**Background**

Injection-moulding shops use small robots to pull the sprue and runner out of an open mould. They buy the arm's tooling from automation catalogues and fit it themselves. They need a small two-jaw angular pneumatic gripper that seizes the sprue and tells the robot that it has one, so that the mould never closes on a runner left behind. We are a small pneumatics workshop. We can pay for simple moulds, but not for press or die-casting tools, and one person assembles at a bench.

**Goals**

- Hold round sprues of 3 to 9 mm, and carry a 0.13 kg runner with the arm accelerating at 1 g.
- Closing moment of 1.6 N m on each jaw from a 6 bar supply.
- Close in 0.1 s.
- At least 14 mm clear between the open tips, and at least 25 mm of reach beyond the body.
- Signal a held sprue; give no signal after closing on nothing.
- Two million cycles.

**Constraints**

- 1,500 a year. Cost to make below €35, for a catalogue price near €90.
- At most 130 mm long with its air connection, 50 mm wide at any point of the stroke and 18 mm thick, cable aside.
- At most 150 g without the cable.
- Mounting, at the customer's choice: a 14 mm split tooling clamp, 15 mm wide, or a flat plate with three M5 screws, two of them 18 mm apart and the third on the centre line, 30.5 mm ahead of them.
- One air line: 4 x 2.5 mm tube from a 3/2 valve on the robot, 6 bar, 8 bar at most.
- 24 V DC supply; the robot's input takes an NPN signal.
- The air round the mould carries release-agent mist and flakes of plastic flash.

---

**What the sprue asks for**

The runner weighs 0.13 kg. Gravity and 1 g of acceleration make 2 x 9.81 x 0.13 = 2.6 N, so the closing moment governs the sizes, not the payload. A 9 mm sprue is the awkward case. It leaves the fingers in a wedge that opens toward the tips, and tries to slide out.

The 18 mm thickness limit decides the cylinder. The 3 mm sprue decides the detection, because a closed empty grip must look clearly different from one on a 3 mm sprue.

**Getting 1.6 N m out of a thin block**

One piston along the gripper's axis could spread both jaws through a wedge. A round 12 mm bore gives 68 N at 6 bar. Two jaws at 1.6 N m over 11.1° take 620 N mm of work, so the stroke is at least 9 mm before losses. It might fit, but it needs hardened wedge faces, and the cost aim rules those out.

Two opposed pistons in a cross bore push the jaw tails apart directly. With a round bore, an 18 mm block with 1.5 mm walls takes 15 mm. That gives 95 N after 10% friction. On an 18.1 mm arm, less 0.18 N m for the return spring, it makes 1.55 N m, which is short.

An oval bore of 20 x 12 mm has 209 mm² and fits a block only 15 mm thick. It gives 125 N at 6 bar, or 113 N after friction. The walls above and below are 1.5 mm. Taken as a freely supported strip over the whole 20 mm at 8 bar, such a wall bears 0.75 x 0.8 x 20² / 1.5² = 107 MPa, against about 275 MPa yield for 6061-T6. It pulses from zero, so 53 MPa each way stands against a fatigue strength of about 97 MPa. The oval also keeps each piston from turning.

**Levers and pivots**

Each jaw is a plain lever on a hardened 3 mm dowel. The piston bears 18.5 mm behind the pivot, and the shorter finger reaches 41 mm ahead of it. At the closed end 113 N x 18.1 mm, less spring and pivot friction, leaves about 1.8 N m, or 44 N at the tip.

On a 9 mm sprue at the tip each finger stands 5.2° off parallel. With a friction coefficient of 0.2, two faces hold 2 x 44 x (0.20 - 0.09) = about 10 N against sliding out. Pyramid teeth of 2.65 mm pitch add bite.

At 8 bar, with the sprue at the innermost teeth, a pivot carries about 410 N. In double shear that is 29 MPa. The dowels are pressed into both cheeks, and the jaws run on them with 0.065 mm of play.

**Opening, and what happens without air**

A spring could close the jaws and air open them, which would hold the sprue when air fails. At a 6.2 mm arm that spring must give about 260 N, and the nose has no room for it. So air closes, and one spring through the nose opens. It gives 20 N open and 31 N closed. Open, it pushes each piston home with 20 x 6.2 / 18.5 = 6.7 N, against an estimated 2 to 3 N of seal drag. The price is that loss of air drops the sprue. An in-line non-return valve for 4 mm tube therefore comes in the box, to be fitted in the feed of the robot's 3/2 valve; a wider feed needs reducers. It keeps the jaws shut when the supply fails, for a time to be tested. On the gripper itself it would keep them from opening. A torn tube, or a 3/2 valve that falls back when its current fails, still drops the runner, so the arm's path must be fenced off.

**Knowing that a sprue is there**

A magnetic switch on the piston is the usual answer. Closed empty, the tips stop 2.07 mm apart. A 3 mm sprue then changes the piston's position by 0.93 / 2 x 18.5 / 41 = 0.2 mm, too little for such a switch. A light beam would be blinded by mist.

So a feeler lies in a slit in one finger, its edge 1.5 mm proud of the teeth at the tip. A sprue gripped ahead of its hinge presses it level. Its flag then comes from 1.3 mm to 0.3 mm below an inductive switch on the finger's back. On this narrow target the switch is on below 0.5 mm and off above 1.1 mm. The feeler is magnetic 430 stainless, which an inductive switch sees better than 304. A notch keeps the finger's own steel 2.4 mm from the face, three times the switch's 0.8 mm range.

The feeler's stop lies 0.3° beyond level, so the teeth take the grip and not the pins.

**The empty stroke**

With nothing between them, the heels of both fingers land on the flat nose, 0.4° short of parallel. That centres the jaws and leaves about 0.7 mm between the plain finger and the feeler. The heel bears about 8 mm from the pivot, so an error there is five times as large at the tip. The heels are therefore held to 0.05 mm and the nose to 0.02 mm from the pivot holes. Even so, 2 x (0.05 + 0.02) x 5 = 0.7 mm can go at the tips, the whole gap to the feeler, so the heels must stop the fingers further short of parallel.

At 8 bar each heel rests with about 315 N, and landing adds shock. A fixed 0.5 mm orifice in the air fitting softens it. The chamber takes about 13 cm³ of free air, and the orifice passes roughly 0.2 l/s, so filling takes about 0.065 s plus the delay in the tube.

**How the pieces are made**

- **Body:** milled from 6061-T6 bar, shank turned, then anodised. The nose is milled from the front round its tongue, so that no cutter's radius is left where the heels land. The cylinder is milled last, so that the air passage leaves no burr in it.
- **Jaws:** investment cast in 304. Milling crossed grooves into 3,000 jaws a year would cost more than a wax mould that carries the teeth. The broad faces are ground, the pivot reamed and the working edges milled through the whole thickness.
- **Pistons:** milled from C360 brass.
- **Seals:** compression moulded in NBR, which stands oil and grease.
- **Feeler and switch clamp:** laser cut, which needs no press tool; the clamp is then folded.
- **Springs:** coiled from wire.

**Bought parts, air and cable**

We buy the dowels, two spring pins, the potted switch with its cable, the M3 screw and washers, the barb fitting with its orifice and sealing washer, and the non-return valve. Air runs from the M5 port through a 2.6 mm passage to the middle of the bore. Bosses on the pistons keep the inlet clear.

The switch is NPN, normally open, 24 V and 100 mA. Its 3 mm cable runs outside the body, with slack for the jaw's swing. A folded clamp under one screw holds the switch and lets it slide 1.4 mm each way for setting. Its back is folded 4° too far, so that tightening presses the switch on its seat.

**Assembly and service**

A greased seal goes on each piston, and the pistons go in from both sides; lead-ins close the lips. The plain jaw and its dowel follow, then the opening spring at its free length. The sensing jaw, already fitted with feeler and spring pins, compresses the spring while its dowel is pressed in. Fitting, switch and clamp come last. The dowel holes run right through, so a dowel can be driven out to change a seal. Before that the 3/2 valve must be switched off and the tube pulled from the gripper, as the non-return valve can hold the jaws under pressure after the supply is shut. A spare fitting must have the same orifice.

**Check against the brief**

- **Closing moment:** met, about 1.8 N m (1.6 asked) at the closed end at 6 bar.
- **Payload:** met in the outer half of the fingers if release agent leaves a friction coefficient of 0.2, with at least 7 N of hold on a 9 mm sprue against 2.6 N. Nearer the pivots the wedge is steeper: 10 mm beyond the body it leaves 2 x 97 x (0.20 - 0.19) = 2 N, too little, and the hold rests on the teeth's bite. The teeth must be made sharper there, then tested.
- **Sprues of 3 to 9 mm:** met for width from about 10 mm beyond the body outward; the hold on a 9 mm sprue is as given under Payload. Nearer the body the open jaws are too narrow for a 9 mm sprue, and only thinner ones fit.
- **Opening:** met, 17 mm (at least 14) between teeth and feeler.
- **Reach:** met, 30 mm on the shorter finger, or 26 mm ahead of the tongue (at least 25).
- **Closing in 0.1 s:** to be tested with the customer's tube length.
- **Signal:** missed for a 3 mm sprue that enters about 2 mm off the middle; elsewhere to be tested, for an empty grip once the heels are changed. Released, the flag is only 0.2 mm beyond the sure-off distance. A sprue within 4 mm of the body would lie behind the feeler's hinge and give no signal, so the nose carries a 4 mm tongue. It ends 11 + 4 = 15 mm ahead of the pivots, level with the hinge. It is 1.2 mm thick and clears the closed fingers by 0.2 mm on each side; 30 - 4 = 26 mm of reach remain. A 3 mm sprue against the tongue bears only about 1 mm ahead of the hinge, where the feeler stands 1.5 / 27.5 = 0.05 mm proud and its eye has 0.1 mm of play, so it may give no signal: the eye must fit its pin more closely, or the hinge move toward the body, before the test. If it enters 2 mm off the middle, one finger can pinch it against the tongue's corner, behind the hinge, with about 1,800 / 13 = 140 N. That puts 140 x 3.6 / (4 x 1.2² / 6) = 525 MPa on the tongue, which would bend. Customers must be asked whether their robots can bring thin sprues in within 1 mm of the middle. Their answer isn't in yet; if they can't, the tongue must be redrawn.
- **Size:** met, about 114 x 45 x 15.1 mm (at most 130 x 50 x 18) over the whole stroke; the clamp screw's head is the highest point.
- **Mass:** met, estimated at 125 g (at most 150).
- **Mounting, air line and supply:** met. The shank is 18 mm long, and the jaw tails end 6 mm short of the rear M5 holes. A plate on the clamp screw's side must end at the nose, as the screw's head stands 0.1 mm above the body.
- **Mist and flash:** no optics and a potted switch; to be tested for flash in the feeler's slit.
- **Two million cycles:** to be tested. The opening spring bows as the jaws close, and its wire stress is estimated at 750 MPa, close to the fatigue limit of unpeened wire. The nose is 1.35 mm thick ahead of the spring, and a heel may land with an estimated 700 N. The spring must be shot-peened, and the nose's stress under that blow worked out, before release.
- **Cost:** not costed; pieces, bought parts and bench time must still be summed against €35. Direct levers, cast teeth and laser-cut sheet serve it.

One more weak spot is the clamp. In soft 304 it bears an estimated push of only 40 N on the switch, so its hold against a tug on the cable needs a test.

**Dropped runners and unsignalled sprues**

The non-return valve sits on the robot, so the model that follows shows only the tongue. Both hold up the gripper's release, the valve until its holding time is tested, the tongue until a thin sprue resting against it is shown to give a signal and the one off the middle is settled.

design.py (build123d, millimetres) builds the pieces and their assembly, and ends with product, the parts list, where each made piece names the folder of its shop programs. Its other words: bodies: what moves as one, the first standing still; joins: how the copies of a body hold; joints: a tree, each at 0 in the pose drawn; holds_by: the pair that keeps a setting, or hand, or load; stops: copies that meet at the end of a range; followers: pushed along until they touch; springs: their two ends; cables: drawn only; order: each copy with the way it comes from, and how far; show: about six seconds of the product at work; stands: false if it is held, hung or bolted down; mounted: what a wall, door or bench holds; part_of: the larger machine; carries: the load of its use; yearly: how many are made in a year; spec: the ratings, loads, sizes and flows of such a product; drives: what moves each axis; tools: tool points with their payload; tolerances: datums, sizes and fits that matter, by piece.

FILE: design.py
"""Miniature pneumatic sprue gripper with part detection.

Air between two opposed oval pistons spreads the jaw tails and closes the fingers; a spring in the nose opens them.
A gripped sprue presses a feeler in one finger toward an inductive switch.
"""
from math import asin, atan, cos, degrees, dist, pi, radians, sin, sqrt, tan

from build123d import *


# Body. Origin: middle of the block's rear face; the shank points to +X.
BODY_L, BODY_W, BODY_T = 50, 29, 15
EDGE_BREAK = 0.3
NOSE_CUT, NOSE_ANGLE, NOSE_R = 3, 30, 1
TONGUE_L, TONGUE_T, TONGUE_H, TONGUE_R = 4, 1.2, 4, 0.5  # keeps sprues ahead of the feeler's hinge, and lies clear between the closed fingers
SHANK_D, SHANK_L, SHANK_CHAMFER = 14, 18, 0.5  # for a 14 mm tooling clamp
MOUNT_THREAD, MOUNT_SINK = 5, 5.4  # M5 x 0.8, ISO 261
MOUNT_REAR, MOUNT_SPAN, MOUNT_FRONT = 4.5, 18, 35
PIVOT_X, PIVOT_Y = -39, 11
PIN_D, PIN_L, PIN_SINK = 3, 14, 3.7  # hardened dowel ISO 8734 m6
PIN_OVERSIZE, PIN_LEAD, PIN_LEAD_ANGLE = 0.005, 0.5, 15  # the middle of m6; the tapered ends lead the dowel into the jaw and the far cheek
PIN_PRESS_D, PIN_RUN_D = 2.99, 3.07  # reamed P7 in the cheeks, and to run with 0.065 of play in the jaws
BORE_X, BORE_L, BORE_W = -20.5, 20, 12
BORE_LEAD, LEAD_ANGLE = 0.5, 30
RELIEF_D, RELIEF_DEPTH = 11.5, 0.4  # keeps the seal's lip off the edges of the jaw slot, and leads it in below the land
SLOT_W, WEB_W = 6.6, 10
LAND_X, LAND_Y = -31.5, 9.5  # the slot floor rises to a land that stops the open jaw
SAW_R = 16  # run-out of the jaw slots
SPRING_ARM, SPRING_WAY_W = 6.2, 7.5
SPRING_BOW = 2  # the spring's middle moves so far rearward as the jaws close
SPRING_WAY_SETBACK = 0.3  # the spring never bows forward: the way's front end is set back, to leave more nose under the heels
PORT_THREAD, PORT_PITCH, PORT_DEPTH = 5, 0.8, 9.5  # air port M5 x 0.8, ISO 261
PORT_DRILL_DEPTH, PORT_SINK, AIRWAY_D, LEAST_AIRWAY = 12, 5.2, 2.6, 1
DRILL_POINT = 140

# Jaws. Origin: the pivot; X runs along the finger, and the teeth face -Y.
JAW_T, JAW_SWING, HOLE_CHAMFER = 6.5, 11.5, 0.1
CLOSED_GAP = 1.5  # between the teeth of parallel fingers
HEEL_ANGLE = 0.4  # the heels lie on the nose so many degrees short of parallel, so that an empty grip leaves the feeler untouched
HEEL_BAND, NOSE_BAND = 0.05, 0.02  # plus or minus, from the pivot holes
NECK, NECK_R = 3.5, 1.6
HUB_R = 3  # round the pivot
TAIL_L, TAIL_W, TAIL_R = 26, 6, 1
TAIL_FLAT_FROM = 7  # the tail's face is milled from here back
PLAIN_L, PLAIN_TIP_W, PLAIN_TAPER, TIP_R = 41, 5.6, 15.5, 0.6
TOOTH_PITCH, TOOTH_DEPTH, TOOTH_FIRST, TOOTH_ROWS = 2.65, 0.8, 12.2, 5
SPIGOT_D, SPIGOT_H, SPIGOT_TAPER = 4.3, 1.5, 15  # centres the opening spring on its flat seat
SHOULDER_X, SHOULDER_Y, CORNER_R = 7, 5.9, 0.4
HINGE_X, HINGE_Y = 15, -6.9
STOP_X, STOP_Y = 40, -7.2
HINGE_PIN_D, STOP_PIN_D, ROLL_PIN_L = 3, 2.5, 6  # spring pins ISO 13337 and ISO 8752, at the size of their holes; free they are 0.3 larger
HINGE_PIN_WALL, STOP_PIN_WALL, ROLL_PIN_GAP = 0.3, 0.5, 0.2
SLIT_W = 2.9
SLIT_FLOOR, SLIT_OPEN_X, SLIT_R = -4.2, 28.2, 1.3
EYE_FLOOR, EYE_ROOM_TO = -3.5, 20  # the slit is deeper at its root, for the feeler's eye

# Back of the sensing finger, where the switch lies: X along it, Y away from it.
BACK_ANGLE, SENSING_L, SENSING_TIP_R = 6.5, 43.5, 1.5
SEAT_FROM, SEAT_TO, SEAT_DEPTH, STEP_R = 17, 40.1, 0.5, 0.2  # shallow seat for the switch's foot
NOTCH_FROM, NOTCH_TO, NOTCH_DEPTH = 31, 39.3, 2.4  # keeps the finger's steel three ranges away from the sensing face, IEC 60947-5-2
SCREW_D, SCREW_L, SCREW_X, SCREW_Y = 3, 8, 22.5, -2.8  # ISO 7045 M3
SCREW_HEAD_D, SCREW_HEAD_H, SCREW_RIM_H, SCREW_TOP_D = 5.6, 2.4, 1.1, 3.2
RECESS_L, RECESS_W, RECESS_DEPTH, RECESS_SLOPE, RECESS_TURN = 3.8, 0.9, 1.6, 55, 30
WASHER_BORE, WASHER_D, WASHER_T = 3.2, 6, 0.5  # ISO 7092
LOCK_BORE, LOCK_D, LOCK_T, LOCK_GAP = 3.1, 5.9, 0.7, 0.3  # JIS B 1251, pressed flat
SWITCH_FROM, SWITCH_L, SWITCH_H = 18.5, 23, 5.5
SWITCH_BASE_H, SWITCH_RIDGE_W, SWITCH_R, SWITCH_NOSE_R = 1.9, 3.7, 0.8, 1
FACE_D, SWITCH_RANGE = 4, 0.8  # the sensing face lies flush in the switch's underside, over the middle of the notch
FOOT_FROM, FOOT_TO = 20, 29
LUG_X, LUG_L, LUG_H, LUG_PLAY = 24, 3, 3.1, 0.1  # lies in a notch of the clamp's lower flange and takes the cable's pull
LENS_D, LENS_H = 2.5, 0.6  # the switch's lamp, in the clamp's window
SWITCH_SLIDE = 1.4  # clamp and switch slide so far each way along the finger, to centre the coil in the notch
SLEEVE_D, SLEEVE_L, CABLE_Y = 3.6, 0.8, 2.5
SHEET_T, BEND_R, JOGGLE_Y, JOGGLE_ANGLE = 0.76, 0.76, 2.2, 45  # the joggle is as steep as this sheet folds
CLAMP_FROM, CLAMP_L, CLAMP_EDGE, CHANNEL_W = 18.3, 22.5, 0.8, 4
CLAMP_OVERBEND = 4  # the channel's back is folded so many degrees too far: as the screw pulls the tab flat, it presses the switch on its seat
TAB_L, TAB_W, TAB_R = 15, 6.5, 1.5
LIP_EDGE = 2.2  # lower flange of the clamp
END_TAB_EDGE, END_TAB_R, END_TAB_GAP = 2.6, 0.8, 0.2
SCREW_SLOT_W = 3.2  # under the washer
SIGHT_D, SIGHT_X, SIGHT_Y, WINDOW_D, WINDOW_X = 3, 27.7, 1.3, 2.9, 31.3

# Feeler, in the sensing jaw's coordinates.
FEELER_T, FEELER_TIP, FEELER_PROUD, FEELER_TIP_W, FEELER_R = 2.66, 42.5, 1.5, 8, 0.6
FEELER_ROOT, FEELER_ROOT_W, FEELER_WAIST_Y = 12, 6.4, -5.5
# The flag is the edge that the switch senses. With the feeler pressed level with the teeth it lies FLAG_GAP under the face, and released 1.3.
# On this narrow target the switch is sure to be on under 0.5, and off over 1.1.
FLAG_L, FLAG_RAMP, FLAG_GAP = 8, 1, 0.3
FEELER_EYE_D, FEELER_STOP_D = 3.1, 4  # the stop lies a little beyond level, so that the teeth take the grip
FEELER_SEAT_X, FEELER_SEAT_Y, FEELER_SEAT_D, FEELER_NOTCH_W = 26, -1.2, 2.2, 2.4

# Springs: wire, outside diameter, active coils, free and fitted length.
# The opening spring gives 20 N open and 31 N closed.
OPENING_SPRING = dict(wire=1, outer=6.5, active_coils=12, free_length=23, fitted_length=2 * LAND_Y)
FEELER_SPRING = dict(wire=0.3, outer=2, active_coils=9, free_length=6.2, fitted_length=5)

# Piston and cup seal. Z runs outward from the middle of the bore.
PISTON_PLAY = 0.08
BOSS_D, BOSS_H, FLANGE_T = 6, 0.6, 1.2
GROOVE_W, GROOVE_DEPTH = 2.8, 2
CROWN_R, CROWN_H = 4, 2.3
SEAL_H, SEAL_HEEL, SEAL_RELIEF, LIP_FLARE, CUP_FLOOR_W = 2.5, 0.9, 0.3, 0.12, 0.3  # the lips are squeezed 11%, for low drag; the air presses them tight
LIP_END_W, LIP_BEVEL_W, LIP_BEVEL_H = 0.5, 0.35, 0.5  # each lip is bevelled back from its sealing edge, so that its end touches nothing

# Bought barb fitting for 4 x 2.5 tube, with its sealing washer. Z runs outward from the face under the hexagon.
HEX_AF, HEX_H, HEX_FACE_D, HEX_OVER_D, HEX_CHAMFER = 7, 4, 6.8, 8.3, 0.35
BARB_L, BARB_D, BARB_NECK_D, BARB_TIP_D, BARB_HEAD_L, BARB_NECK_L, BARB_LEAD = 9, 3.4, 2.9, 2.9, 2.6, 0.7, 0.9
STUD_L, STUD_CHAMFER, FITTING_BORE = 5, 0.5, 1.8
ORIFICE_D, ORIFICE_L = 0.5, 1  # fixed throttle in the stud's end: it slows the jaws, so that the heels land softly on the nose
GASKET_BORE, GASKET_D, GASKET_T = 5.05, 7.8, 0.5

# The switch's cable, coiled beside the body. Its three cores go to the robot's terminals.
CABLE_D, COIL_STEP = 3, 45
CABLE_END_L, CABLE_END_FALL, CORE_D, CORE_L, CORE_FAN = 18, -0.1, 1.1, 12, 3
COIL = [(46.6, -13, 23.6, 4.8), (47.5, -13.5, 22.5, 7.8), (48.3, -14.2, 19.8, 10.6)]  # centre, radius and height of each turn
LEAD = [(20.7, -40, 5.5, 80, -0.25), (23.4, -25, 2, 76, -0.12), (29.2, -6, CABLE_D / 2, 70, 0)]  # x, y, z, heading and rise on the way there
TIE_D, TIE_TURNS, TIE_PITCH, TIE_ANGLE = 1.2, 3, 1.6, 141  # twist tie round the coil, and its place on it
TIE_LOOP = [(25.7, 4.8), (23.1, 9.2), (18.6, 12.5), (15.6, 10.4), (19.4, 6), (23, 2.7)]  # radius and height

WORK_BAR, MOST_BAR, CLOSING_TIME, PAYLOAD, GRIP_TORQUE = 6, 8, 0.1, 0.13, 1600
CYLINDER_EFFICIENCY = 0.9
SPRUE_D = 5  # it holds sprues of 3 to 9


def turned(x, y, angle):
    a = radians(angle)
    return x * cos(a) - y * sin(a), x * sin(a) + y * cos(a)


def square_to_body(ahead, outward):
    """A point of a jaw, measured from its pivot along and across the body while the jaw is open."""
    return turned(ahead, outward, -JAW_SWING)


def on_heel(y, stock=0):
    """A point on the face of a jaw's heel, or on so much stock over it."""
    return (HEEL - stock) / cos(radians(HEEL_ANGLE)) + y * tan(radians(HEEL_ANGLE)), y


def on_back(x, y):
    """A point of the sensing jaw, measured along and away from the back of its finger."""
    x, y = turned(x, y, -BACK_ANGLE)
    return x, y + NECK


AXIS_Z = BODY_T / 2
NOSE_DROP = NOSE_CUT / tan(radians(NOSE_ANGLE))
MOUNT_HOLES = [(-MOUNT_REAR, MOUNT_SPAN / 2), (-MOUNT_REAR, -MOUNT_SPAN / 2), (-MOUNT_FRONT, 0)]
PIVOTS = [(PIVOT_X, PIVOT_Y), (PIVOT_X, -PIVOT_Y)]
SPRING_X = PIVOT_X - SPRING_ARM
SPRING_WAY_X, SPRING_WAY_L = SPRING_X + (SPRING_BOW + SPRING_WAY_SETBACK) / 2, SPRING_WAY_W + SPRING_BOW - SPRING_WAY_SETBACK
RELIEF_X = BORE_X - BORE_L / 2 - RELIEF_DEPTH + RELIEF_D / 2
RUN_OUT_X = LAND_X - sqrt(SAW_R**2 - (SAW_R + WEB_W / 2 - LAND_Y) ** 2)
HEEL = BODY_L + PIVOT_X
CREST = PIVOT_Y - CLOSED_GAP / 2
CLOSING_SWING = JAW_SWING - HEEL_ANGLE
HEEL_BEARS_Y = (WEB_W / 2 - PIVOT_Y - CREST) / 2
TOOTH_SLANT = degrees(atan(TOOTH_ROWS * TOOTH_PITCH / 2 / JAW_T))
TAIL_FACE = LAND_Y - PIVOT_Y
KNEE = (0, PLAIN_TIP_W - CREST + PLAIN_L * tan(radians(PLAIN_TAPER)))
THROAT = square_to_body(HEEL / cos(radians(CLOSING_SWING)) - TAIL_FACE * tan(radians(CLOSING_SWING)), TAIL_FACE)
TAIL_ARM = BORE_X - PIVOT_X
HINGE, STOP, SCREW_AT = (HINGE_X, HINGE_Y), (STOP_X, STOP_Y), on_back(SCREW_X, SCREW_Y)
FEELER_SWING = 2 * degrees(asin((FEELER_STOP_D - STOP_PIN_D) / 2 / dist(HINGE, STOP)))
FEELER_LEVEL = degrees(atan(FEELER_PROUD / (FEELER_TIP - HINGE_X)))
FEELER_STOP_AT = turned(STOP_X - HINGE_X, STOP_Y - HINGE_Y, -FEELER_SWING / 2)
FEELER_NOTCH_Y = FEELER_SEAT_Y - FEELER_SPRING["fitted_length"]
GROOVE_FROM = BOSS_H + FLANGE_T
GROOVE_TO = GROOVE_FROM + GROOVE_W
SKIRT_TO = LAND_Y - CROWN_H
STROKE = TAIL_ARM * tan(radians(CLOSING_SWING)) - (CROWN_R - TAIL_FACE) * (1 / cos(radians(CLOSING_SWING)) - 1)
EMPTY_GAP = CLOSED_GAP + 2 * PLAIN_L * tan(radians(HEEL_ANGLE))
GRIP_STROKE = round(STROKE - (SPRUE_D - EMPTY_GAP) / 2 * TAIL_ARM / PLAIN_L, 2)
PISTON_AREA = (BORE_L - BORE_W) * BORE_W + pi * BORE_W**2 / 4
AIR_FORCE = round(PISTON_AREA * WORK_BAR / 10)
WORK_FORCE, MOST_FORCE = (round(CYLINDER_EFFICIENCY * PISTON_AREA * bar / 10) for bar in (WORK_BAR, MOST_BAR))
FACE_X = (NOTCH_FROM + NOTCH_TO) / 2
SEAT_RUN_OUT = sqrt(NECK_R**2 - (NECK_R - SEAT_DEPTH) ** 2)
END_TAB_W = CHANNEL_W - 2 * BEND_R  # as wide as the flat between the folds
SCREW_SLOT_L = SCREW_D + 2 * SWITCH_SLIDE
SWITCH_TO = SWITCH_FROM + SWITCH_L
END_TAB_X = SWITCH_TO + END_TAB_GAP + SHEET_T / 2
JOGGLE_RUN = (JAW_T - CHANNEL_W) / 2 / tan(radians(JOGGLE_ANGLE))
# Middle of the clamp's sheet as (y, z), from the edge of the tab round to the lower lip.
CLAMP_SECTION = [
    (-TAB_W, (JAW_T + SHEET_T) / 2),
    (JOGGLE_Y, (JAW_T + SHEET_T) / 2),
    (JOGGLE_Y + JOGGLE_RUN, (CHANNEL_W + SHEET_T) / 2),
    (SWITCH_H + SHEET_T / 2, (CHANNEL_W + SHEET_T) / 2),
    (SWITCH_H + SHEET_T / 2, -(CHANNEL_W + SHEET_T) / 2),
    (LIP_EDGE, -(CHANNEL_W + SHEET_T) / 2),
]
ON_BASE, UNDER_TOP = (Align.CENTER, Align.CENTER, Align.MIN), (Align.CENTER, Align.CENTER, Align.MAX)


def corners(sketch, *points):
    """The vertices of a sketch that lie at these points."""
    return [sketch.vertices().sort_by_distance((*p, 0))[0] for p in points]


def broad_faces(thickness):
    """The upper and the lower face of a piece that lies about z = 0."""
    return [Plane.XY.rotated((turn, 0, 0)).offset(thickness / 2) for turn in (0, 180)]


def point_length(d, angle=DRILL_POINT):
    """Length of a drill's point."""
    return d / 2 / tan(radians(angle / 2))


def make_body():
    with BuildPart() as body:
        # Block with a bevelled nose
        with BuildSketch(Plane.XZ) as side:
            upper = [(0, BODY_T / 2), (NOSE_CUT - BODY_L, BODY_T / 2), (-BODY_L, BODY_T / 2 - NOSE_DROP)]
            Polygon(*upper, *[(x, -z) for x, z in reversed(upper)], align=None)
        extrude(amount=BODY_W / 2, both=True)
        with BuildPart(mode=Mode.INTERSECT) as block:
            with BuildSketch() as plan:
                Rectangle(BODY_L, BODY_W, align=(Align.MAX, Align.CENTER))
                chamfer(plan.vertices().group_by(Axis.X)[0], NOSE_CUT)
                fillet(plan.vertices().group_by(Axis.X)[1], NOSE_R)
            extrude(amount=BODY_T / 2, both=True)
            chamfer(block.edges().filter_by(Plane.XY), EDGE_BREAK)
        # Shank
        with BuildSketch(Plane.YZ):
            Circle(SHANK_D / 2)
        extrude(amount=SHANK_L)
        chamfer(body.edges().sort_by(Axis.X)[-1], SHANK_CHAMFER)
        # Tongue on the nose, rounded where sprues meet it
        with Locations((-BODY_L, 0, 0)):
            Box(TONGUE_L, TONGUE_T, TONGUE_H, align=(Align.MAX, Align.CENTER, Align.CENTER))
        fillet(body.edges().filter_by(Axis.Z).group_by(Axis.X)[0], TONGUE_R)
        # Oval cylinder with a lead-in for the seal at each mouth
        with BuildSketch(Plane.XZ), Locations((BORE_X, 0)):
            SlotOverall(BORE_L, BORE_W)
        extrude(amount=BODY_W / 2, both=True, mode=Mode.SUBTRACT)
        for hand in (1, -1):
            with BuildSketch(Plane((BORE_X, hand * BODY_W / 2, 0), x_dir=(1, 0, 0), z_dir=(0, -hand, 0))):
                SlotOverall(BORE_L + 2 * BORE_LEAD, BORE_W + 2 * BORE_LEAD)
            extrude(amount=2 * BORE_LEAD / tan(radians(LEAD_ANGLE)), taper=LEAD_ANGLE, mode=Mode.SUBTRACT)
        # Where the jaw slots open the cylinder, a relief carries that lead-in down below the land
        for hand in (1, -1):
            with Locations(Plane((RELIEF_X, hand * LAND_Y, 0), z_dir=(0, hand, 0))):
                Cylinder(RELIEF_D / 2, BODY_W / 2, align=ON_BASE, mode=Mode.SUBTRACT)
                Cone(RELIEF_D / 2 - BORE_LEAD, RELIEF_D / 2, point_length(2 * BORE_LEAD, 2 * LEAD_ANGLE), align=UNDER_TOP, mode=Mode.SUBTRACT)
        # Jaw slots
        with BuildSketch():
            with Locations((RUN_OUT_X, WEB_W / 2 + SAW_R)):
                Circle(SAW_R)
                Rectangle(BODY_L, 2 * SAW_R, align=(Align.MAX, Align.CENTER))
            with Locations((BORE_X, LAND_Y)):
                Rectangle(BODY_L, SAW_R, align=(Align.MAX, Align.MIN))
            mirror(about=Plane.XZ)
        extrude(amount=SLOT_W / 2, both=True, mode=Mode.SUBTRACT)
        # Way for the opening spring
        with BuildSketch(Plane.XZ), Locations((SPRING_WAY_X, 0)):
            SlotOverall(SPRING_WAY_L, SPRING_WAY_W)
        extrude(amount=BODY_W / 2, both=True, mode=Mode.SUBTRACT)
        # Mounting and pin holes, countersunk on both faces
        with Locations(*broad_faces(BODY_T)):
            with Locations(*MOUNT_HOLES):
                CounterSinkHole(MOUNT_THREAD / 2, MOUNT_SINK / 2, BODY_T, 90)
            with Locations(*PIVOTS):
                CounterSinkHole(PIN_PRESS_D / 2, PIN_SINK / 2, BODY_T, 90)
        # Air port and the passage to the cylinder
        core = PORT_THREAD - PORT_PITCH
        with BuildSketch():
            Polygon(
                (SHANK_L, 0), (SHANK_L, PORT_SINK / 2), (SHANK_L - (PORT_SINK - PORT_THREAD) / 2, PORT_THREAD / 2),
                (SHANK_L - PORT_DEPTH, PORT_THREAD / 2), (SHANK_L - PORT_DEPTH, core / 2), (SHANK_L - PORT_DRILL_DEPTH, core / 2),
                (SHANK_L - PORT_DRILL_DEPTH - point_length(core - AIRWAY_D), AIRWAY_D / 2), (BORE_X, AIRWAY_D / 2), (BORE_X, 0),
                align=None,
            )
        revolve(axis=Axis.X, mode=Mode.SUBTRACT)
    return body.part


def lever_edge():
    """What both jaws share, from the tail's outer corner along the inside to the first tooth. One plane is the tail's face and the spring's seat."""
    return [square_to_body(-TAIL_L, TAIL_FACE + TAIL_W), square_to_body(-TAIL_L, TAIL_FACE), THROAT, on_heel(-CREST)]


def lever_outline(*finger):
    """A jaw seen from above, with the hub round its pivot. finger: the corners from the last tooth round to the back."""
    edge = lever_edge()
    foot = sqrt(HUB_R**2 - TAIL_FACE**2)
    with BuildSketch(mode=Mode.PRIVATE) as outline:
        Polygon(*edge, *finger, align=None)
        Circle(HUB_R)
        fillet(corners(outline, *edge[:2]), TAIL_R)
        fillet(corners(outline, square_to_body(foot, TAIL_FACE), square_to_body(-foot, TAIL_FACE)), CORNER_R)
        fillet(corners(outline, edge[2]), NECK_R)
    return outline.sketch


def tooth_grooves(top):
    """Two crossed rows of V-grooves, which leave pyramid teeth. top: the side of the jaw, 1 or -1, that lies uppermost."""
    rows = []
    spacing = TOOTH_PITCH * cos(radians(TOOTH_SLANT))
    for slant in (radians(TOOTH_SLANT), -radians(TOOTH_SLANT)):
        across = Plane((TOOTH_FIRST, -CREST, top * JAW_T / 2), x_dir=(cos(slant), 0, -sin(slant)), z_dir=(sin(slant), 0, cos(slant)))
        with BuildPart(mode=Mode.PRIVATE) as row:
            with BuildSketch(across), Locations(*[(k * spacing, TOOTH_DEPTH) for k in range(-TOOTH_ROWS, round(SENSING_L / TOOTH_PITCH))]):
                flank = (TOOTH_DEPTH + spacing / 2) / 2
                Polygon((0, 0), (-flank, -flank), (flank, -flank), align=None)
            extrude(amount=SENSING_L, both=True)
        rows.append(row.part)
    return rows


def spring_spigot():
    """The tapered stud that stands in the end coil of the opening spring."""
    with BuildPart(mode=Mode.PRIVATE) as spigot:
        with BuildSketch(Plane((*square_to_body(SPRING_ARM, TAIL_FACE), 0), z_dir=(*square_to_body(0, -1), 0))):
            Circle(SPIGOT_D / 2)
        extrude(amount=SPIGOT_H, taper=SPIGOT_TAPER)
    return spigot.part


def plain_jaw_blank(stock=0):
    """The plain jaw before its hole; stock stands on both broad faces."""
    last_tooth, tip = (PLAIN_L, -CREST), (PLAIN_L, PLAIN_TIP_W - CREST)
    with BuildPart() as jaw:
        with BuildSketch() as outline:
            add(lever_outline(last_tooth, tip, KNEE))
            fillet(corners(outline, KNEE), NECK_R)
            fillet(corners(outline, last_tooth, tip), TIP_R)
        extrude(amount=JAW_T / 2 + stock, both=True)
        add(spring_spigot())
        for row in tooth_grooves(-1):
            add(row, mode=Mode.SUBTRACT)
    return jaw.part


def make_plain_jaw():
    with BuildPart() as jaw:
        add(plain_jaw_blank())
        with Locations(*broad_faces(JAW_T)):
            CounterSinkHole(PIN_RUN_D / 2, PIN_RUN_D / 2 + EDGE_BREAK, JAW_T, 90)
    return jaw.part


def sensing_jaw_blank(stock=0):
    """The sensing jaw before its holes and slit; stock stands on both broad faces."""
    tip = on_back(SENSING_L, 0)
    last_tooth = (tip[0] - (tip[1] + CREST) * tan(radians(BACK_ANGLE)), -CREST)
    step = [on_back(SEAT_TO, 0), on_back(SEAT_TO, -SEAT_DEPTH), on_back(NOTCH_TO, -SEAT_DEPTH)]
    notch = [on_back(NOTCH_TO, -NOTCH_DEPTH), on_back(NOTCH_FROM, -NOTCH_DEPTH), on_back(NOTCH_FROM, -SEAT_DEPTH)]
    run_out = [on_back(SEAT_FROM + SEAT_RUN_OUT, -SEAT_DEPTH), on_back(SEAT_FROM + SEAT_RUN_OUT, 0)]
    shoulder = [(SHOULDER_X, NECK - SHOULDER_X * tan(radians(BACK_ANGLE))), (SHOULDER_X, SHOULDER_Y)]
    with BuildPart() as jaw:
        with BuildSketch() as outline:
            add(lever_outline(last_tooth, tip, *step, *notch, *run_out, *shoulder))
            with Locations(on_back(SEAT_FROM + SEAT_RUN_OUT, NECK_R - SEAT_DEPTH)):
                Circle(NECK_R, mode=Mode.SUBTRACT)
            fillet(corners(outline, tip), SENSING_TIP_R)
            fillet(corners(outline, on_heel(-CREST), last_tooth), TIP_R)
            fillet(corners(outline, *step), STEP_R)
            fillet(corners(outline, *notch, *shoulder), CORNER_R)
        extrude(amount=JAW_T / 2 + stock, both=True)
        add(spring_spigot())
        for row in tooth_grooves(1):
            add(row, mode=Mode.SUBTRACT)
    return jaw.part


def make_sensing_jaw():
    with BuildPart() as jaw:
        add(sensing_jaw_blank())
        with Locations(*broad_faces(JAW_T)):
            CounterSinkHole(PIN_RUN_D / 2, PIN_RUN_D / 2 + EDGE_BREAK, JAW_T, 90)
        for at, d in ((HINGE, HINGE_PIN_D), (STOP, STOP_PIN_D), (SCREW_AT, SCREW_D)):
            with Locations((*at, JAW_T / 2)):
                CounterSinkHole(d / 2, d / 2 + HOLE_CHAMFER, JAW_T, 90)
        # Slit for the feeler; it breaks through the back where the switch looks in
        with Locations((HEEL - NECK_R, SLIT_FLOOR)):
            Box(SENSING_L, CREST, SLIT_W, align=(Align.MIN, Align.MAX, Align.CENTER), mode=Mode.SUBTRACT)
        with BuildSketch(Plane.XZ), Locations((SLIT_OPEN_X, 0)):
            RectangleRounded(SENSING_L, SLIT_W, SLIT_R, align=(Align.MIN, Align.CENTER))
        extrude(amount=CREST, both=True, mode=Mode.SUBTRACT)
        # Room for the feeler's eye; it runs out in the throat
        with BuildSketch(Plane.XZ.offset(-EYE_FLOOR)), Locations((EYE_ROOM_TO, 0)):
            RectangleRounded(EYE_ROOM_TO - HEEL + 2 * SLIT_R, SLIT_W, SLIT_R, align=(Align.MAX, Align.CENTER))
        extrude(amount=CREST, mode=Mode.SUBTRACT)
        # Pocket for the feeler's spring
        with BuildSketch(Plane.XZ.offset(-FEELER_SEAT_Y)), Locations((FEELER_SEAT_X, 0)):
            Circle(FEELER_SEAT_D / 2)
        extrude(amount=CREST, mode=Mode.SUBTRACT)
    return jaw.part


def feeler_outline():
    """The released feeler, about its hinge."""
    def from_hinge(x, y):
        return x - HINGE_X, y - HINGE_Y

    nose = from_hinge(FEELER_TIP, -CREST - FEELER_PROUD)
    across_tip = turned(0, FEELER_TIP_W, -BACK_ANGLE)
    tip = [nose, (nose[0] + across_tip[0], nose[1] + across_tip[1])]
    flag = [turned(*from_hinge(*on_back(FACE_X + end * FLAG_L / 2, -FLAG_GAP)), -FEELER_LEVEL) for end in (1, -1)]
    flag_foot = (flag[0][0] + FLAG_RAMP, tip[1][1])
    waist = [(flag[1][0] - FLAG_RAMP, FEELER_WAIST_Y - HINGE_Y), from_hinge(SCREW_X, FEELER_WAIST_Y), from_hinge(HINGE_X, FEELER_ROOT_W - CREST)]
    root = [from_hinge(FEELER_ROOT, FEELER_ROOT_W - CREST), from_hinge(FEELER_ROOT, -CREST)]
    with BuildSketch(mode=Mode.PRIVATE) as outline:
        Polygon(*root, from_hinge(HINGE_X, -CREST), *tip, flag_foot, *flag, *waist, align=None)
        fillet(corners(outline, *root, *tip, flag_foot, *flag, waist[0]), FEELER_R)
        with Locations(from_hinge(FEELER_SEAT_X, FEELER_NOTCH_Y)):
            Rectangle(FEELER_NOTCH_W, FEELER_ROOT_W, align=(Align.CENTER, Align.MIN), mode=Mode.SUBTRACT)
    return outline.sketch


def make_feeler():
    with BuildPart() as feeler:
        extrude(feeler_outline(), amount=FEELER_T / 2, both=True)
        with Locations((0, 0, FEELER_T / 2)):
            CounterSinkHole(FEELER_EYE_D / 2, FEELER_EYE_D / 2 + EDGE_BREAK, FEELER_T, 90)
        with Locations(FEELER_STOP_AT):
            Hole(FEELER_STOP_D / 2)
    return feeler.part


def make_piston():
    with BuildPart() as piston:
        # Skirt, which guides
        with BuildSketch(Plane.XY.offset(GROOVE_TO)):
            SlotOverall(BORE_L - PISTON_PLAY, BORE_W - PISTON_PLAY)
        extrude(amount=SKIRT_TO - GROOVE_TO)
        chamfer(piston.edges().group_by(Axis.Z)[-1], EDGE_BREAK)
        # Crown, which bears on the jaw's tail
        with BuildSketch(Plane.XZ):
            with Locations((0, LAND_Y - CROWN_R)):
                Circle(CROWN_R)
            split(bisect_by=Plane.XZ.offset(-SKIRT_TO), keep=Keep.BOTTOM)
        extrude(amount=JAW_T / 2, both=True)
        # Root of the seal groove, and the flange that keeps the seal on
        with BuildSketch(Plane.XY.offset(GROOVE_FROM)):
            SlotOverall(BORE_L - 2 * GROOVE_DEPTH, BORE_W - 2 * GROOVE_DEPTH)
        extrude(amount=GROOVE_W)
        with BuildSketch(Plane.XY.offset(BOSS_H)):
            SlotOverall(BORE_L - PISTON_PLAY, BORE_W - PISTON_PLAY)
        extrude(amount=FLANGE_T)
        chamfer(piston.edges().group_by(Axis.Z)[0], EDGE_BREAK)
        # Boss, which keeps the air inlet clear
        Cylinder(BOSS_D / 2, BOSS_H, align=ON_BASE)
    return piston.part


def oval_sweep(section):
    """A section of (distance from the bore's middle line, z) carried round the oval."""
    half = (BORE_L - BORE_W) / 2
    with BuildPart(mode=Mode.PRIVATE) as ring:
        with BuildSketch(Plane.YZ.offset(half)) as cut:
            Polygon(*section, align=None)
        revolve(axis=Axis((half, 0, 0), (0, 0, -1)), revolution_arc=180)
        extrude(cut.sketch, amount=2 * half, dir=(-1, 0, 0))
        add(ring.part, rotation=(0, 0, 180))
    return ring.part


def seal_section():
    """From the heel's inner corner, over both lips, to its outer corner."""
    root, wall, lips = BORE_W / 2 - GROOVE_DEPTH, BORE_W / 2, GROOVE_TO - SEAL_H
    heel, floor = wall - SEAL_RELIEF, GROOVE_TO - SEAL_HEEL
    middle = (root + heel) / 2
    inner, outer = root - LIP_FLARE + LIP_BEVEL_W, wall + LIP_FLARE - LIP_BEVEL_W
    return [
        (root, GROOVE_TO), (root, floor), (root - LIP_FLARE, lips + LIP_BEVEL_H), (inner, lips),
        (inner + LIP_END_W, lips), (middle - CUP_FLOOR_W / 2, floor), (middle + CUP_FLOOR_W / 2, floor), (outer - LIP_END_W, lips),
        (outer, lips), (wall + LIP_FLARE, lips + LIP_BEVEL_H), (heel, floor), (heel, GROOVE_TO),
    ]


def make_cup_seal():
    """Drawn free: its lips press on the bore and on the groove's root."""
    with BuildPart() as seal:
        add(oval_sweep(seal_section()))
    return seal.part


def coil_spring(wire, outer, fitted_length, **_):
    with BuildPart() as spring:
        Cylinder(outer / 2, fitted_length, align=ON_BASE)
        Hole(outer / 2 - wire)
    return spring.part


def make_opening_spring():
    return coil_spring(**OPENING_SPRING)


def make_feeler_spring():
    return coil_spring(**FEELER_SPRING)


def clamp_plan(reach):
    """The clamp's tab and strip seen from above, out to y = reach."""
    tab = [(CLAMP_FROM, -TAB_W), (CLAMP_FROM + TAB_L, -TAB_W)]
    throat = (CLAMP_FROM + TAB_L, CLAMP_EDGE)
    with BuildSketch(mode=Mode.PRIVATE) as plan:
        Polygon(*tab, throat, (CLAMP_FROM + CLAMP_L, CLAMP_EDGE), (CLAMP_FROM + CLAMP_L, reach), (CLAMP_FROM, reach), align=None)
        fillet(corners(plan, *tab), TAB_R)
        fillet(corners(plan, throat), BEND_R)
    return plan.sketch


def make_switch_clamp():
    wall = SWITCH_H + SHEET_T / 2
    with BuildPart() as clamp:
        # Tab, joggle and channel
        with BuildSketch(Plane.YZ.offset(CLAMP_FROM)):
            with BuildLine():
                FilletPolyline(*CLAMP_SECTION, radius=BEND_R + SHEET_T / 2)
            trace(line_width=SHEET_T)
        extrude(amount=CLAMP_L, dir=(1, 0, 0))
        extrude(clamp_plan(2 * SWITCH_H), amount=JAW_T, both=True, mode=Mode.INTERSECT)
        # End tab, folded round the switch's nose
        with BuildSketch():
            with BuildLine():
                FilletPolyline((CLAMP_FROM + CLAMP_L, wall), (END_TAB_X, wall), (END_TAB_X, END_TAB_EDGE), radius=BEND_R + SHEET_T / 2)
            trace(line_width=SHEET_T)
        extrude(amount=END_TAB_W / 2, both=True)
        fillet(clamp.edges().filter_by(Axis.X).group_by(Axis.X)[-1].group_by(Axis.Y)[0], END_TAB_R)
        # Notch in the lower flange for the switch's lug
        with BuildSketch(), Locations((LUG_X, 0)):
            Rectangle(LUG_L + 2 * LUG_PLAY, LUG_H + LUG_PLAY, align=(Align.CENTER, Align.MIN))
        extrude(amount=-JAW_T, mode=Mode.SUBTRACT)
        # Setting slot, sight hole, and the window for the switch's lamp
        with BuildSketch(), Locations((SCREW_X, SCREW_Y)):
            SlotOverall(SCREW_SLOT_L, SCREW_SLOT_W)
        extrude(amount=JAW_T, mode=Mode.SUBTRACT)
        with Locations((SIGHT_X, SIGHT_Y, JAW_T / 2)):
            Hole(SIGHT_D / 2, JAW_T / 2)
        with Locations(Plane.XZ.offset(-wall)), Locations((WINDOW_X, 0)):
            Hole(WINDOW_D / 2, SHEET_T)
    return clamp.part


def make_switch():
    with BuildPart() as switch:
        with BuildSketch(Plane.YZ.offset(SWITCH_FROM)) as section:
            lower = [(0, -JAW_T / 2), (SWITCH_BASE_H, -JAW_T / 2), (SWITCH_BASE_H, -SWITCH_RIDGE_W / 2), (SWITCH_H, -SWITCH_RIDGE_W / 2)]
            upper = [(y, -z) for y, z in lower]
            Polygon(*lower, *reversed(upper), align=None)
            fillet(corners(section, *lower[1::2], *upper[1::2]), SWITCH_R)
        extrude(amount=SWITCH_L)
        with BuildSketch() as plan:
            Rectangle(SWITCH_TO, SWITCH_H, align=(Align.MIN, Align.MIN))
            fillet(corners(plan, (SWITCH_TO, SWITCH_H)), SWITCH_NOSE_R)
        extrude(amount=JAW_T, both=True, mode=Mode.INTERSECT)
        # Foot, lug and lamp
        with Locations((FOOT_FROM, 0)):
            Box(FOOT_TO - FOOT_FROM, SEAT_DEPTH, JAW_T, align=(Align.MIN, Align.MAX, Align.CENTER))
        with Locations((LUG_X, 0)):
            Box(LUG_L, LUG_H, JAW_T / 2, align=(Align.CENTER, Align.MIN, Align.MAX))
        with BuildSketch(Plane.XZ.offset(-SWITCH_H)), Locations((WINDOW_X, 0)):
            Circle(LENS_D / 2)
        extrude(amount=LENS_H, both=True)
        # Cable sleeve
        with BuildSketch(Plane.YZ.offset(SWITCH_FROM)), Locations((CABLE_Y, 0)):
            Circle(SLEEVE_D / 2)
        extrude(amount=-SLEEVE_L)
    return switch.part


def make_barb_fitting():
    end = HEX_H + BARB_L
    neck = end - BARB_HEAD_L - BARB_NECK_L
    stud = [(PORT_THREAD / 2 - STUD_CHAMFER, -STUD_L), (PORT_THREAD / 2, STUD_CHAMFER - STUD_L), (PORT_THREAD / 2, 0)]
    hexagon = [(HEX_FACE_D / 2, 0), (HEX_OVER_D / 2, HEX_CHAMFER), (HEX_OVER_D / 2, HEX_H - HEX_CHAMFER), (HEX_FACE_D / 2, HEX_H)]
    barb = [(BARB_D / 2, HEX_H), (BARB_D / 2, neck), (BARB_NECK_D / 2, neck), (BARB_NECK_D / 2, neck + BARB_NECK_L), (BARB_D / 2, neck + BARB_NECK_L), (BARB_D / 2, end - BARB_LEAD), (BARB_TIP_D / 2, end)]
    passage = [(FITTING_BORE / 2, end), (FITTING_BORE / 2, ORIFICE_L - STUD_L), (ORIFICE_D / 2, ORIFICE_L - STUD_L), (ORIFICE_D / 2, -STUD_L)]
    with BuildPart() as fitting:
        with BuildSketch(Plane.XZ):
            Polygon(*stud, *hexagon, *barb, *passage, align=None)
        revolve(axis=Axis.Z)
        with BuildSketch():
            RegularPolygon(HEX_AF / 2, 6, major_radius=False)
        extrude(amount=end, both=True, mode=Mode.INTERSECT)
    return fitting.part


def ring(bore, d, length, gap=0, lead=0):
    """A washer or a spring pin on z = 0; gap splits it, lead chamfers its ends."""
    with BuildPart() as piece:
        Cylinder(d / 2, length, align=ON_BASE)
        if lead:
            chamfer(piece.edges().filter_by(GeomType.CIRCLE), lead)
        Hole(bore / 2)
        if gap:
            Box(d, gap, length, align=(Align.MAX, Align.CENTER, Align.MIN), mode=Mode.SUBTRACT)
    return piece.part


def make_sealing_washer():
    return ring(GASKET_BORE, GASKET_D, GASKET_T)


def make_washer():
    return ring(WASHER_BORE, WASHER_D, WASHER_T)


def make_lock_washer():
    return ring(LOCK_BORE, LOCK_D, LOCK_T, LOCK_GAP)


def make_hinge_pin():
    return ring(HINGE_PIN_D - 2 * HINGE_PIN_WALL, HINGE_PIN_D, ROLL_PIN_L, ROLL_PIN_GAP, HINGE_PIN_WALL / 2)


def make_stop_pin():
    return ring(STOP_PIN_D - 2 * STOP_PIN_WALL, STOP_PIN_D, ROLL_PIN_L, ROLL_PIN_GAP, STOP_PIN_WALL / 2)


def make_pivot_pin():
    with BuildPart() as pin:
        Cylinder((PIN_D + PIN_OVERSIZE) / 2, PIN_L, align=ON_BASE)
        chamfer(pin.edges().filter_by(GeomType.CIRCLE), PIN_LEAD, angle=PIN_LEAD_ANGLE, reference=pin.faces().filter_by(GeomType.CYLINDER)[0])
    return pin.part


def make_clamp_screw():
    with BuildPart() as screw:
        with BuildSketch(Plane.XZ):
            with BuildLine():
                rim, top = (SCREW_HEAD_D / 2, SCREW_RIM_H), (SCREW_TOP_D / 2, SCREW_HEAD_H)
                Polyline(top, (0, SCREW_HEAD_H), (0, -SCREW_L), (SCREW_D / 2 - EDGE_BREAK, -SCREW_L), (SCREW_D / 2, EDGE_BREAK - SCREW_L), (SCREW_D / 2, 0), (SCREW_HEAD_D / 2, 0), rim)
                TangentArc(rim, top, tangent=(0, 1))
            make_face()
        revolve(axis=Axis.Z)
        # Cross recess
        for plane in (Plane.XZ, Plane.YZ):
            with BuildSketch(plane), Locations((0, SCREW_HEAD_H)):
                Trapezoid(RECESS_L, RECESS_DEPTH, RECESS_SLOPE, rotation=180, align=(Align.CENTER, Align.MIN))
            extrude(amount=RECESS_W / 2, both=True, mode=Mode.SUBTRACT)
    return screw.part


# Places in the product: the shank points to +Y, and the sensing jaw lies on the +X side.
PLAIN_SIDE, SENSING_SIDE, REAR, FRONT, UP, DOWN = [-1, 0, 0], [1, 0, 0], [0, 1, 0], [0, -1, 0], [0, 0, 1], [0, 0, -1]
BODY_AT = Location((0, 0, AXIS_Z), (0, 0, 90))
PLAIN_JAW_AT = BODY_AT * Location((PIVOT_X, PIVOT_Y, 0), (180, 0, 180 + JAW_SWING))
SENSING_JAW_AT = BODY_AT * Location((PIVOT_X, -PIVOT_Y, 0), (0, 0, 180 + JAW_SWING))
BACK_AT = SENSING_JAW_AT * Location((0, NECK, 0), (0, 0, -BACK_ANGLE))
PISTONS_AT = [BODY_AT * Location((BORE_X, 0, 0), (turn, 0, 0)) for turn in (-90, 90)]
WASHER_Z = JAW_T / 2 + SHEET_T
ROLL_PIN_Z = -ROLL_PIN_L / 2


def spot(place, x, y, z=0):
    """A piece's point in the product."""
    return [round(v, 3) for v in (place * Location((x, y, z))).position]


def heading(angle, rise=0):
    return [*turned(1, 0, angle), rise]


def switch_cable():
    """From the switch down to the floor, under the coil and clockwise round its turns; then the three cores."""
    way = [
        ["switch", spot(BACK_AT, SWITCH_FROM - SLEEVE_L, CABLE_Y), heading(90 + JAW_SWING - BACK_ANGLE)],
        *[["frame", [x, y, z], heading(angle, rise)] for x, y, z, angle, rise in LEAD],
    ]
    before = (*COIL[0][:3], CABLE_D / 2)
    for turn in COIL:
        for angle in range(0, 360, COIL_STEP):
            share = min(angle / 135, 1)
            x, y, r, z = (a + (b - a) * share for a, b in zip(before, turn))
            at = Location((x, y, z), -angle) * Location((0, r))
            way.append(["frame", spot(at, 0, 0), heading(-angle)])
        before = turn
    end = at * Location((2 * CABLE_END_L, 0, CABLE_D / 2 - z))
    way += [["frame", spot(at, CABLE_END_L, 0), heading(-angle, CABLE_END_FALL)], ["frame", spot(end, 0, 0), heading(-angle)]]
    cores = [
        {"d": CORE_D, "finish": f"{colour} plastic", "through": [
            ["frame", spot(end, 0, *turned(0, CORE_D / sqrt(3), -120 * k)), heading(-angle)],
            ["frame", spot(end, CORE_L, k * CORE_FAN, (CORE_D - CABLE_D) / 2), heading(-angle)]]}
        for k, colour in ((-1, "brown"), (0, "black"), (1, "blue"))
    ]
    return [{"d": CABLE_D, "finish": "black rubber", "through": way}, *cores]


def twist_tie():
    """Wound round the turns of the coil."""
    way = [
        ["frame", spot(Location((*COIL[0][:2], z), TIE_ANGLE), r, TIE_PITCH * (turn + k / len(TIE_LOOP)))]
        for turn in range(TIE_TURNS) for k, (r, z) in enumerate(TIE_LOOP)
    ]
    ahead = [(way[max(k - 1, 0)][1], way[min(k + 1, len(way) - 1)][1]) for k in range(len(way))]
    return {"d": TIE_D, "finish": "black plastic", "through": [[*point, [q - p for p, q in zip(a, b)]] for point, (a, b) in zip(way, ahead)]}

if __name__ == "__main__":
    body, plain_jaw, sensing_jaw, feeler = make_body(), make_plain_jaw(), make_sensing_jaw(), make_feeler()
    piston, cup_seal, pivot_pin = make_piston(), make_cup_seal(), make_pivot_pin()
    opening_spring, feeler_spring = make_opening_spring(), make_feeler_spring()
    hinge_pin, stop_pin, switch, switch_clamp = make_hinge_pin(), make_stop_pin(), make_switch(), make_switch_clamp()
    washer, lock_washer, clamp_screw = make_washer(), make_lock_washer(), make_clamp_screw()
    sealing_washer, barb_fitting = make_sealing_washer(), make_barb_fitting()
    assembly = Compound(children=[
        BODY_AT * body,  # Body-1
        *[place * piston for place in PISTONS_AT],  # Piston
        *[place * cup_seal for place in PISTONS_AT],  # Cup seal
        *[BODY_AT * Location((x, y, BODY_T / 2 - PIN_L)) * pivot_pin for x, y in PIVOTS],  # Pivot pin
        PLAIN_JAW_AT * plain_jaw,  # Plain jaw-1
        SENSING_JAW_AT * sensing_jaw,  # Sensing jaw-1
        BODY_AT * Location((SPRING_X, LAND_Y, 0), (90, 0, 0)) * opening_spring,  # Opening spring-1
        SENSING_JAW_AT * Location(HINGE) * feeler,  # Feeler-1
        SENSING_JAW_AT * Location((FEELER_SEAT_X, FEELER_SEAT_Y, 0), (90, 0, 0)) * feeler_spring,  # Feeler spring-1
        SENSING_JAW_AT * Location((*HINGE, ROLL_PIN_Z)) * hinge_pin,  # Hinge pin-1
        SENSING_JAW_AT * Location((*STOP, ROLL_PIN_Z)) * stop_pin,  # Stop pin-1
        BACK_AT * switch,  # Switch-1
        BACK_AT * switch_clamp,  # Switch clamp-1
        BACK_AT * Location((SCREW_X, SCREW_Y, WASHER_Z)) * washer,  # Washer-1
        BACK_AT * Location((SCREW_X, SCREW_Y, WASHER_Z + WASHER_T)) * lock_washer,  # Lock washer-1
        BACK_AT * Location((SCREW_X, SCREW_Y, WASHER_Z + WASHER_T + LOCK_T), RECESS_TURN) * clamp_screw,  # Clamp screw-1
        BODY_AT * Location((SHANK_L, 0, 0), (0, 90, 0)) * sealing_washer,  # Sealing washer-1
        BODY_AT * Location((SHANK_L + GASKET_T, 0, 0), (0, 90, 0)) * barb_fitting,  # Barb fitting-1
    ])

product = {
    "name": "Pneumatic sprue gripper with part detection",
    "yearly": 1500,
    "part_of": "sprue picker robot",
    "stands": False,
    "mounted": ["Body-1"],
    "pieces": {
        "Body": {"folder": "body", "material": "aluminium 6061-T6", "finish": "#c6c2a2 anodised aluminium",
                 "threads": [{"male": False, "d": PORT_THREAD, "pitch": PORT_PITCH, "from": [SHANK_L, 0, 0], "to": [SHANK_L - PORT_DEPTH, 0, 0]}]},
        # Both jaws are cast in CF-8, the casting grade of 304
        "Plain jaw": {"folder": "plain_jaw", "material": "stainless steel 304", "finish": "stainless steel"},
        "Sensing jaw": {"folder": "sensing_jaw", "material": "stainless steel 304", "finish": "stainless steel"},
        "Feeler": {"folder": "feeler", "material": "stainless steel 430", "finish": "stainless steel"},
        "Piston": {"folder": "piston", "material": "brass C360", "finish": "brass"},
        "Cup seal": {"folder": "cup_seal", "material": "rubber NBR", "finish": "black rubber"},
        "Opening spring": {"folder": "opening_spring", "material": "spring steel", "finish": "blackened steel"},
        "Feeler spring": {"folder": "feeler_spring", "material": "stainless steel 304", "finish": "stainless steel"},
        "Switch clamp": {"folder": "switch_clamp", "material": "stainless steel 304", "finish": "stainless steel"},
        "Barb fitting": {"bought": f"miniature barb fitting M5 for 4 x 2.5 tube, with {ORIFICE_D} mm fixed orifice", "material": "brass C360", "finish": "nickel",
                         "threads": [{"male": True, "d": PORT_THREAD, "pitch": PORT_PITCH, "from": [0, 0, -GASKET_T], "to": [0, 0, -STUD_L]}]},
        "Pivot pin": {"bought": f"hardened and ground dowel pin ISO 8734 {PIN_D} x {PIN_L}", "material": "bearing steel 100Cr6", "finish": "steel"},
        "Hinge pin": {"bought": f"slotted spring pin ISO 13337 {HINGE_PIN_D} x {ROLL_PIN_L}", "material": "spring steel", "finish": "blackened steel"},
        "Stop pin": {"bought": f"slotted spring pin ISO 8752 {STOP_PIN_D} x {ROLL_PIN_L}", "material": "spring steel", "finish": "blackened steel"},
        "Switch": {"bought": f"inductive proximity sensor 24 V DC 100 mA, NPN normally open, shielded {FACE_D} mm face, range {SWITCH_RANGE} mm, short-circuit protected, potted with three-core cable", "material": "PBT-GF30", "finish": "black plastic", "grams": 2},
        "Clamp screw": {"bought": f"ISO7045 M{SCREW_D}x{SCREW_L}", "finish": "nickel"},
        "Washer": {"bought": "plain washer ISO 7092 M3", "material": "stainless steel 304", "finish": "stainless steel"},
        "Lock washer": {"bought": "spring lock washer JIS B 1251 M3", "material": "spring steel", "finish": "nickel"},
        "Sealing washer": {"bought": "sealing washer M5, NBR-faced steel, sold on its fitting", "material": "stainless steel 304", "finish": "blackened steel"},
    },
    "bodies": {
        "frame": ["Body-1", "Pivot pin-1", "Pivot pin-2", "Sealing washer-1", "Barb fitting-1"],
        "plain piston": ["Piston-1", "Cup seal-1"],
        "sensing piston": ["Piston-2", "Cup seal-2"],
        "plain jaw": ["Plain jaw-1"],
        "sensing jaw": ["Sensing jaw-1", "Hinge pin-1", "Stop pin-1", "Feeler spring-1", "Washer-1", "Lock washer-1", "Clamp screw-1"],
        "feeler": ["Feeler-1"],
        "switch": ["Switch clamp-1", "Switch-1"],
    },
    "joins": [
        ["Pivot pin-1", "Body-1", "press"], ["Pivot pin-2", "Body-1", "press"],
        ["Hinge pin-1", "Sensing jaw-1", "press"], ["Stop pin-1", "Sensing jaw-1", "press"],
    ],
    "joints": [
        {"name": "plain piston", "type": "slide", "on": "frame", "moves": "plain piston", "at": spot(BODY_AT, BORE_X, 0), "axis": PLAIN_SIDE, "range": [0, round(STROKE, 2)]},
        {"name": "sensing piston", "type": "slide", "on": "frame", "moves": "sensing piston", "at": spot(BODY_AT, BORE_X, 0), "axis": SENSING_SIDE, "range": [0, round(STROKE, 2)]},
        {"name": "plain jaw", "type": "hinge", "on": "frame", "moves": "plain jaw", "at": spot(PLAIN_JAW_AT, 0, 0), "axis": UP, "range": [0, CLOSING_SWING]},
        {"name": "sensing jaw", "type": "hinge", "on": "frame", "moves": "sensing jaw", "at": spot(SENSING_JAW_AT, 0, 0), "axis": DOWN, "range": [0, CLOSING_SWING]},
        {"name": "feeler", "type": "hinge", "on": "sensing jaw", "moves": "feeler", "at": spot(SENSING_JAW_AT, *HINGE), "axis": UP, "range": [0, round(FEELER_SWING, 2)]},
        # Set by hand with the screw loose; the screw then squeezes the clamp's tab between washer and finger, and the clamp the switch.
        {"name": "switch setting", "type": "slide", "on": "sensing jaw", "moves": "switch", "at": spot(BACK_AT, SCREW_X, SCREW_Y, JAW_T / 2), "axis": heading(JAW_SWING - BACK_ANGLE - 90),
         "range": [-SWITCH_SLIDE, SWITCH_SLIDE], "holds_by": ["Washer-1", "Switch clamp-1"]},
    ],
    "followers": [
        {"joint": "plain jaw", "between": ["Plain jaw-1", "Piston-1"], "toward": -1},
        {"joint": "sensing jaw", "between": ["Sensing jaw-1", "Piston-2"], "toward": -1},
    ],
    "stops": [
        *[{"joint": jaw.lower(), "at": end, "between": [f"{jaw}-1", "Body-1"]} for jaw in ("Plain jaw", "Sensing jaw") for end in (0, CLOSING_SWING)],
        {"joint": "plain piston", "at": 0, "between": ["Piston-1", "Piston-2"]},
        {"joint": "sensing piston", "at": 0, "between": ["Piston-2", "Piston-1"]},
        *[{"joint": "feeler", "at": end, "between": ["Feeler-1", "Stop pin-1"]} for end in (0, round(FEELER_SWING, 2))],
        *[{"joint": "switch setting", "at": end, "between": ["Switch clamp-1", "Clamp screw-1"]} for end in (-SWITCH_SLIDE, SWITCH_SLIDE)],
    ],
    # The heels and the nose set the gap of an empty grip.
    "tolerances": {
        "Body": {"datums": [[SPRING_X, 0, -BODY_T / 2], *[[x, y, -(BODY_T + SLOT_W) / 4] for x, y in PIVOTS]],
                 "features": [{"at": [-BODY_L, WEB_W / 4, 0], "place": NOSE_BAND}]},
        **{jaw: {"datums": [[0, NECK, JAW_T / 2], [0, 0, 0], [*square_to_body(-TAIL_ARM, TAIL_FACE), 0]],
                 "features": [{"at": [*on_heel(HEEL_BEARS_Y), (JAW_T + SLIT_W) / 4], "place": HEEL_BAND}]}
           for jaw in ("Plain jaw", "Sensing jaw")},
    },
    "springs": [
        {"copy": "Opening spring-1", "from": ["plain jaw", spot(BODY_AT, SPRING_X, LAND_Y)], "to": ["sensing jaw", spot(BODY_AT, SPRING_X, -LAND_Y)]},
        {"copy": "Feeler spring-1", "from": ["sensing jaw", spot(SENSING_JAW_AT, FEELER_SEAT_X, FEELER_SEAT_Y)], "to": ["feeler", spot(SENSING_JAW_AT, FEELER_SEAT_X, FEELER_NOTCH_Y)]},
    ],
    # Both pistons share one air chamber: they move only together, from open to gripping, not as two axes
    "drives": [
        {"joint": joint, "by": ["Body-1", copy], "rated": WORK_FORCE, "peak": MOST_FORCE, "speed": round(STROKE / CLOSING_TIME), "brake": False}
        for joint, copy in (("plain piston", "Piston-1"), ("sensing piston", "Piston-2"))
    ],
    "tools": [{"on": "Plain jaw-1", "at": spot(PLAIN_JAW_AT, STOP_X, -CREST), "payload_kg": PAYLOAD}],  # both fingers share this load
    "carries": [{"on": ["Plain jaw-1", "Sensing jaw-1"], "newtons": round(2 * 9.81 * PAYLOAD, 1)}],  # the payload, speeded up at 1 g
    # Air: 6 bar from the robot's 3/2 valve, through the barb fitting and its orifice to both pistons; venting it opens the jaws.
    # 24 V DC, 10 mA, from the robot's controller: brown core to the switch, blue core back to 0 V.
    # Switch output: NPN, 100 mA at most, black core to the robot's "part present" input. The stop circuit is the robot's.
    "cables": [*switch_cable(), twist_tie()],
    # Each seal is greased and stretched over its piston's flange; the lead-ins at the mouth and below the land close its lips.
    # The spring pins are pressed to 0.25 under the face by a shouldered punch, while a drift holds the feeler's eye in line
    # and a forked shim fills the slit beside the feeler, so that the press cannot close the cheeks; the shim is then drawn out.
    # The opening spring goes in at its free length, and the sensing jaw compresses it
    "order": [
        {"put": ["Body-1"]},
        {"group": "plain piston", "steps": [{"put": ["Piston-1"]}, {"put": ["Cup seal-1"], "from": SENSING_SIDE, "travel": 8}]},
        {"put": ["@plain piston"], "from": PLAIN_SIDE, "travel": 20},
        {"group": "sensing piston", "steps": [{"put": ["Piston-2"]}, {"put": ["Cup seal-2"], "from": PLAIN_SIDE, "travel": 8}]},
        {"put": ["@sensing piston"], "from": SENSING_SIDE, "travel": 20},
        {"put": ["Plain jaw-1"], "from": PLAIN_SIDE, "travel": 20},
        {"put": ["Pivot pin-1"], "from": UP, "travel": 20},
        {"put": ["Opening spring-1"], "from": SENSING_SIDE, "travel": 30},
        {"group": "sensing jaw", "steps": [
            {"put": ["Sensing jaw-1"]},
            {"put": ["Feeler spring-1"], "from": heading(180 + JAW_SWING), "travel": 15},
            {"put": ["Feeler-1"], "from": heading(180 + JAW_SWING), "travel": 15},
            {"put": ["Hinge pin-1", "Stop pin-1"], "from": UP, "travel": 10},
        ]},
        {"put": ["@sensing jaw"], "from": SENSING_SIDE, "travel": 20},
        {"put": ["Pivot pin-2"], "from": UP, "travel": 20},
        {"group": "fitting", "steps": [{"put": ["Barb fitting-1"]}, {"put": ["Sealing washer-1"], "from": FRONT, "travel": 8}]},
        {"put": ["@fitting"], "from": REAR, "travel": 10},
        {"put": ["Switch-1"], "from": heading(JAW_SWING - BACK_ANGLE), "travel": 10},
        {"put": ["Switch clamp-1"], "from": heading(JAW_SWING - BACK_ANGLE), "travel": 20},
        {"group": "screw", "steps": [
            {"put": ["Clamp screw-1"]},
            {"put": ["Lock washer-1"], "from": DOWN, "travel": 10},
            {"put": ["Washer-1"], "from": DOWN, "travel": 10},
        ]},
        {"put": ["@screw"], "from": UP, "travel": 15},
    ],
    "show": [
        {"move": {"plain piston": GRIP_STROKE, "sensing piston": GRIP_STROKE}, "seconds": 1.2},
        {"move": {"feeler": round(FEELER_LEVEL, 2)}, "seconds": 0.6},
        {"light": True, "seconds": 1},
        {"move": {"plain piston": 0, "sensing piston": 0, "feeler": 0}, "light": False, "seconds": 1.2},
        {"move": {"plain piston": round(STROKE, 2), "sensing piston": round(STROKE, 2)}, "seconds": 1},
        {"move": {"plain piston": 0, "sensing piston": 0}, "seconds": 1},
    ],
    "spec": {
        "grams": 125,
        "volts": 24,
        "mates": [["Body-1", "M5"]],
        "loads": [{"in": "Body-1", "bar": MOST_BAR}],
        # AIR_FORCE is pressure times area, before spring and friction; the drives above are rated after friction.
        "work": [
            {"drive": f"{side} piston", "by": "fluid", "out": f"{side} jaw", "travel": CLOSING_SWING, "newtons": GRIP_TORQUE, "rated": AIR_FORCE}
            for side in ("plain", "sensing")
        ],
        # The clear bore holds for every way but the fitting's orifice, which is narrower on purpose and still fills the chamber within the closing time.
        "flows": [{"of": "air", "bar": WORK_BAR, "in": spot(BODY_AT, SHANK_L + HEX_H + BARB_L, 0), "out": spot(BODY_AT, BORE_X + BORE_W / 2, 0), "bore": LEAST_AIRWAY}],
    },
}
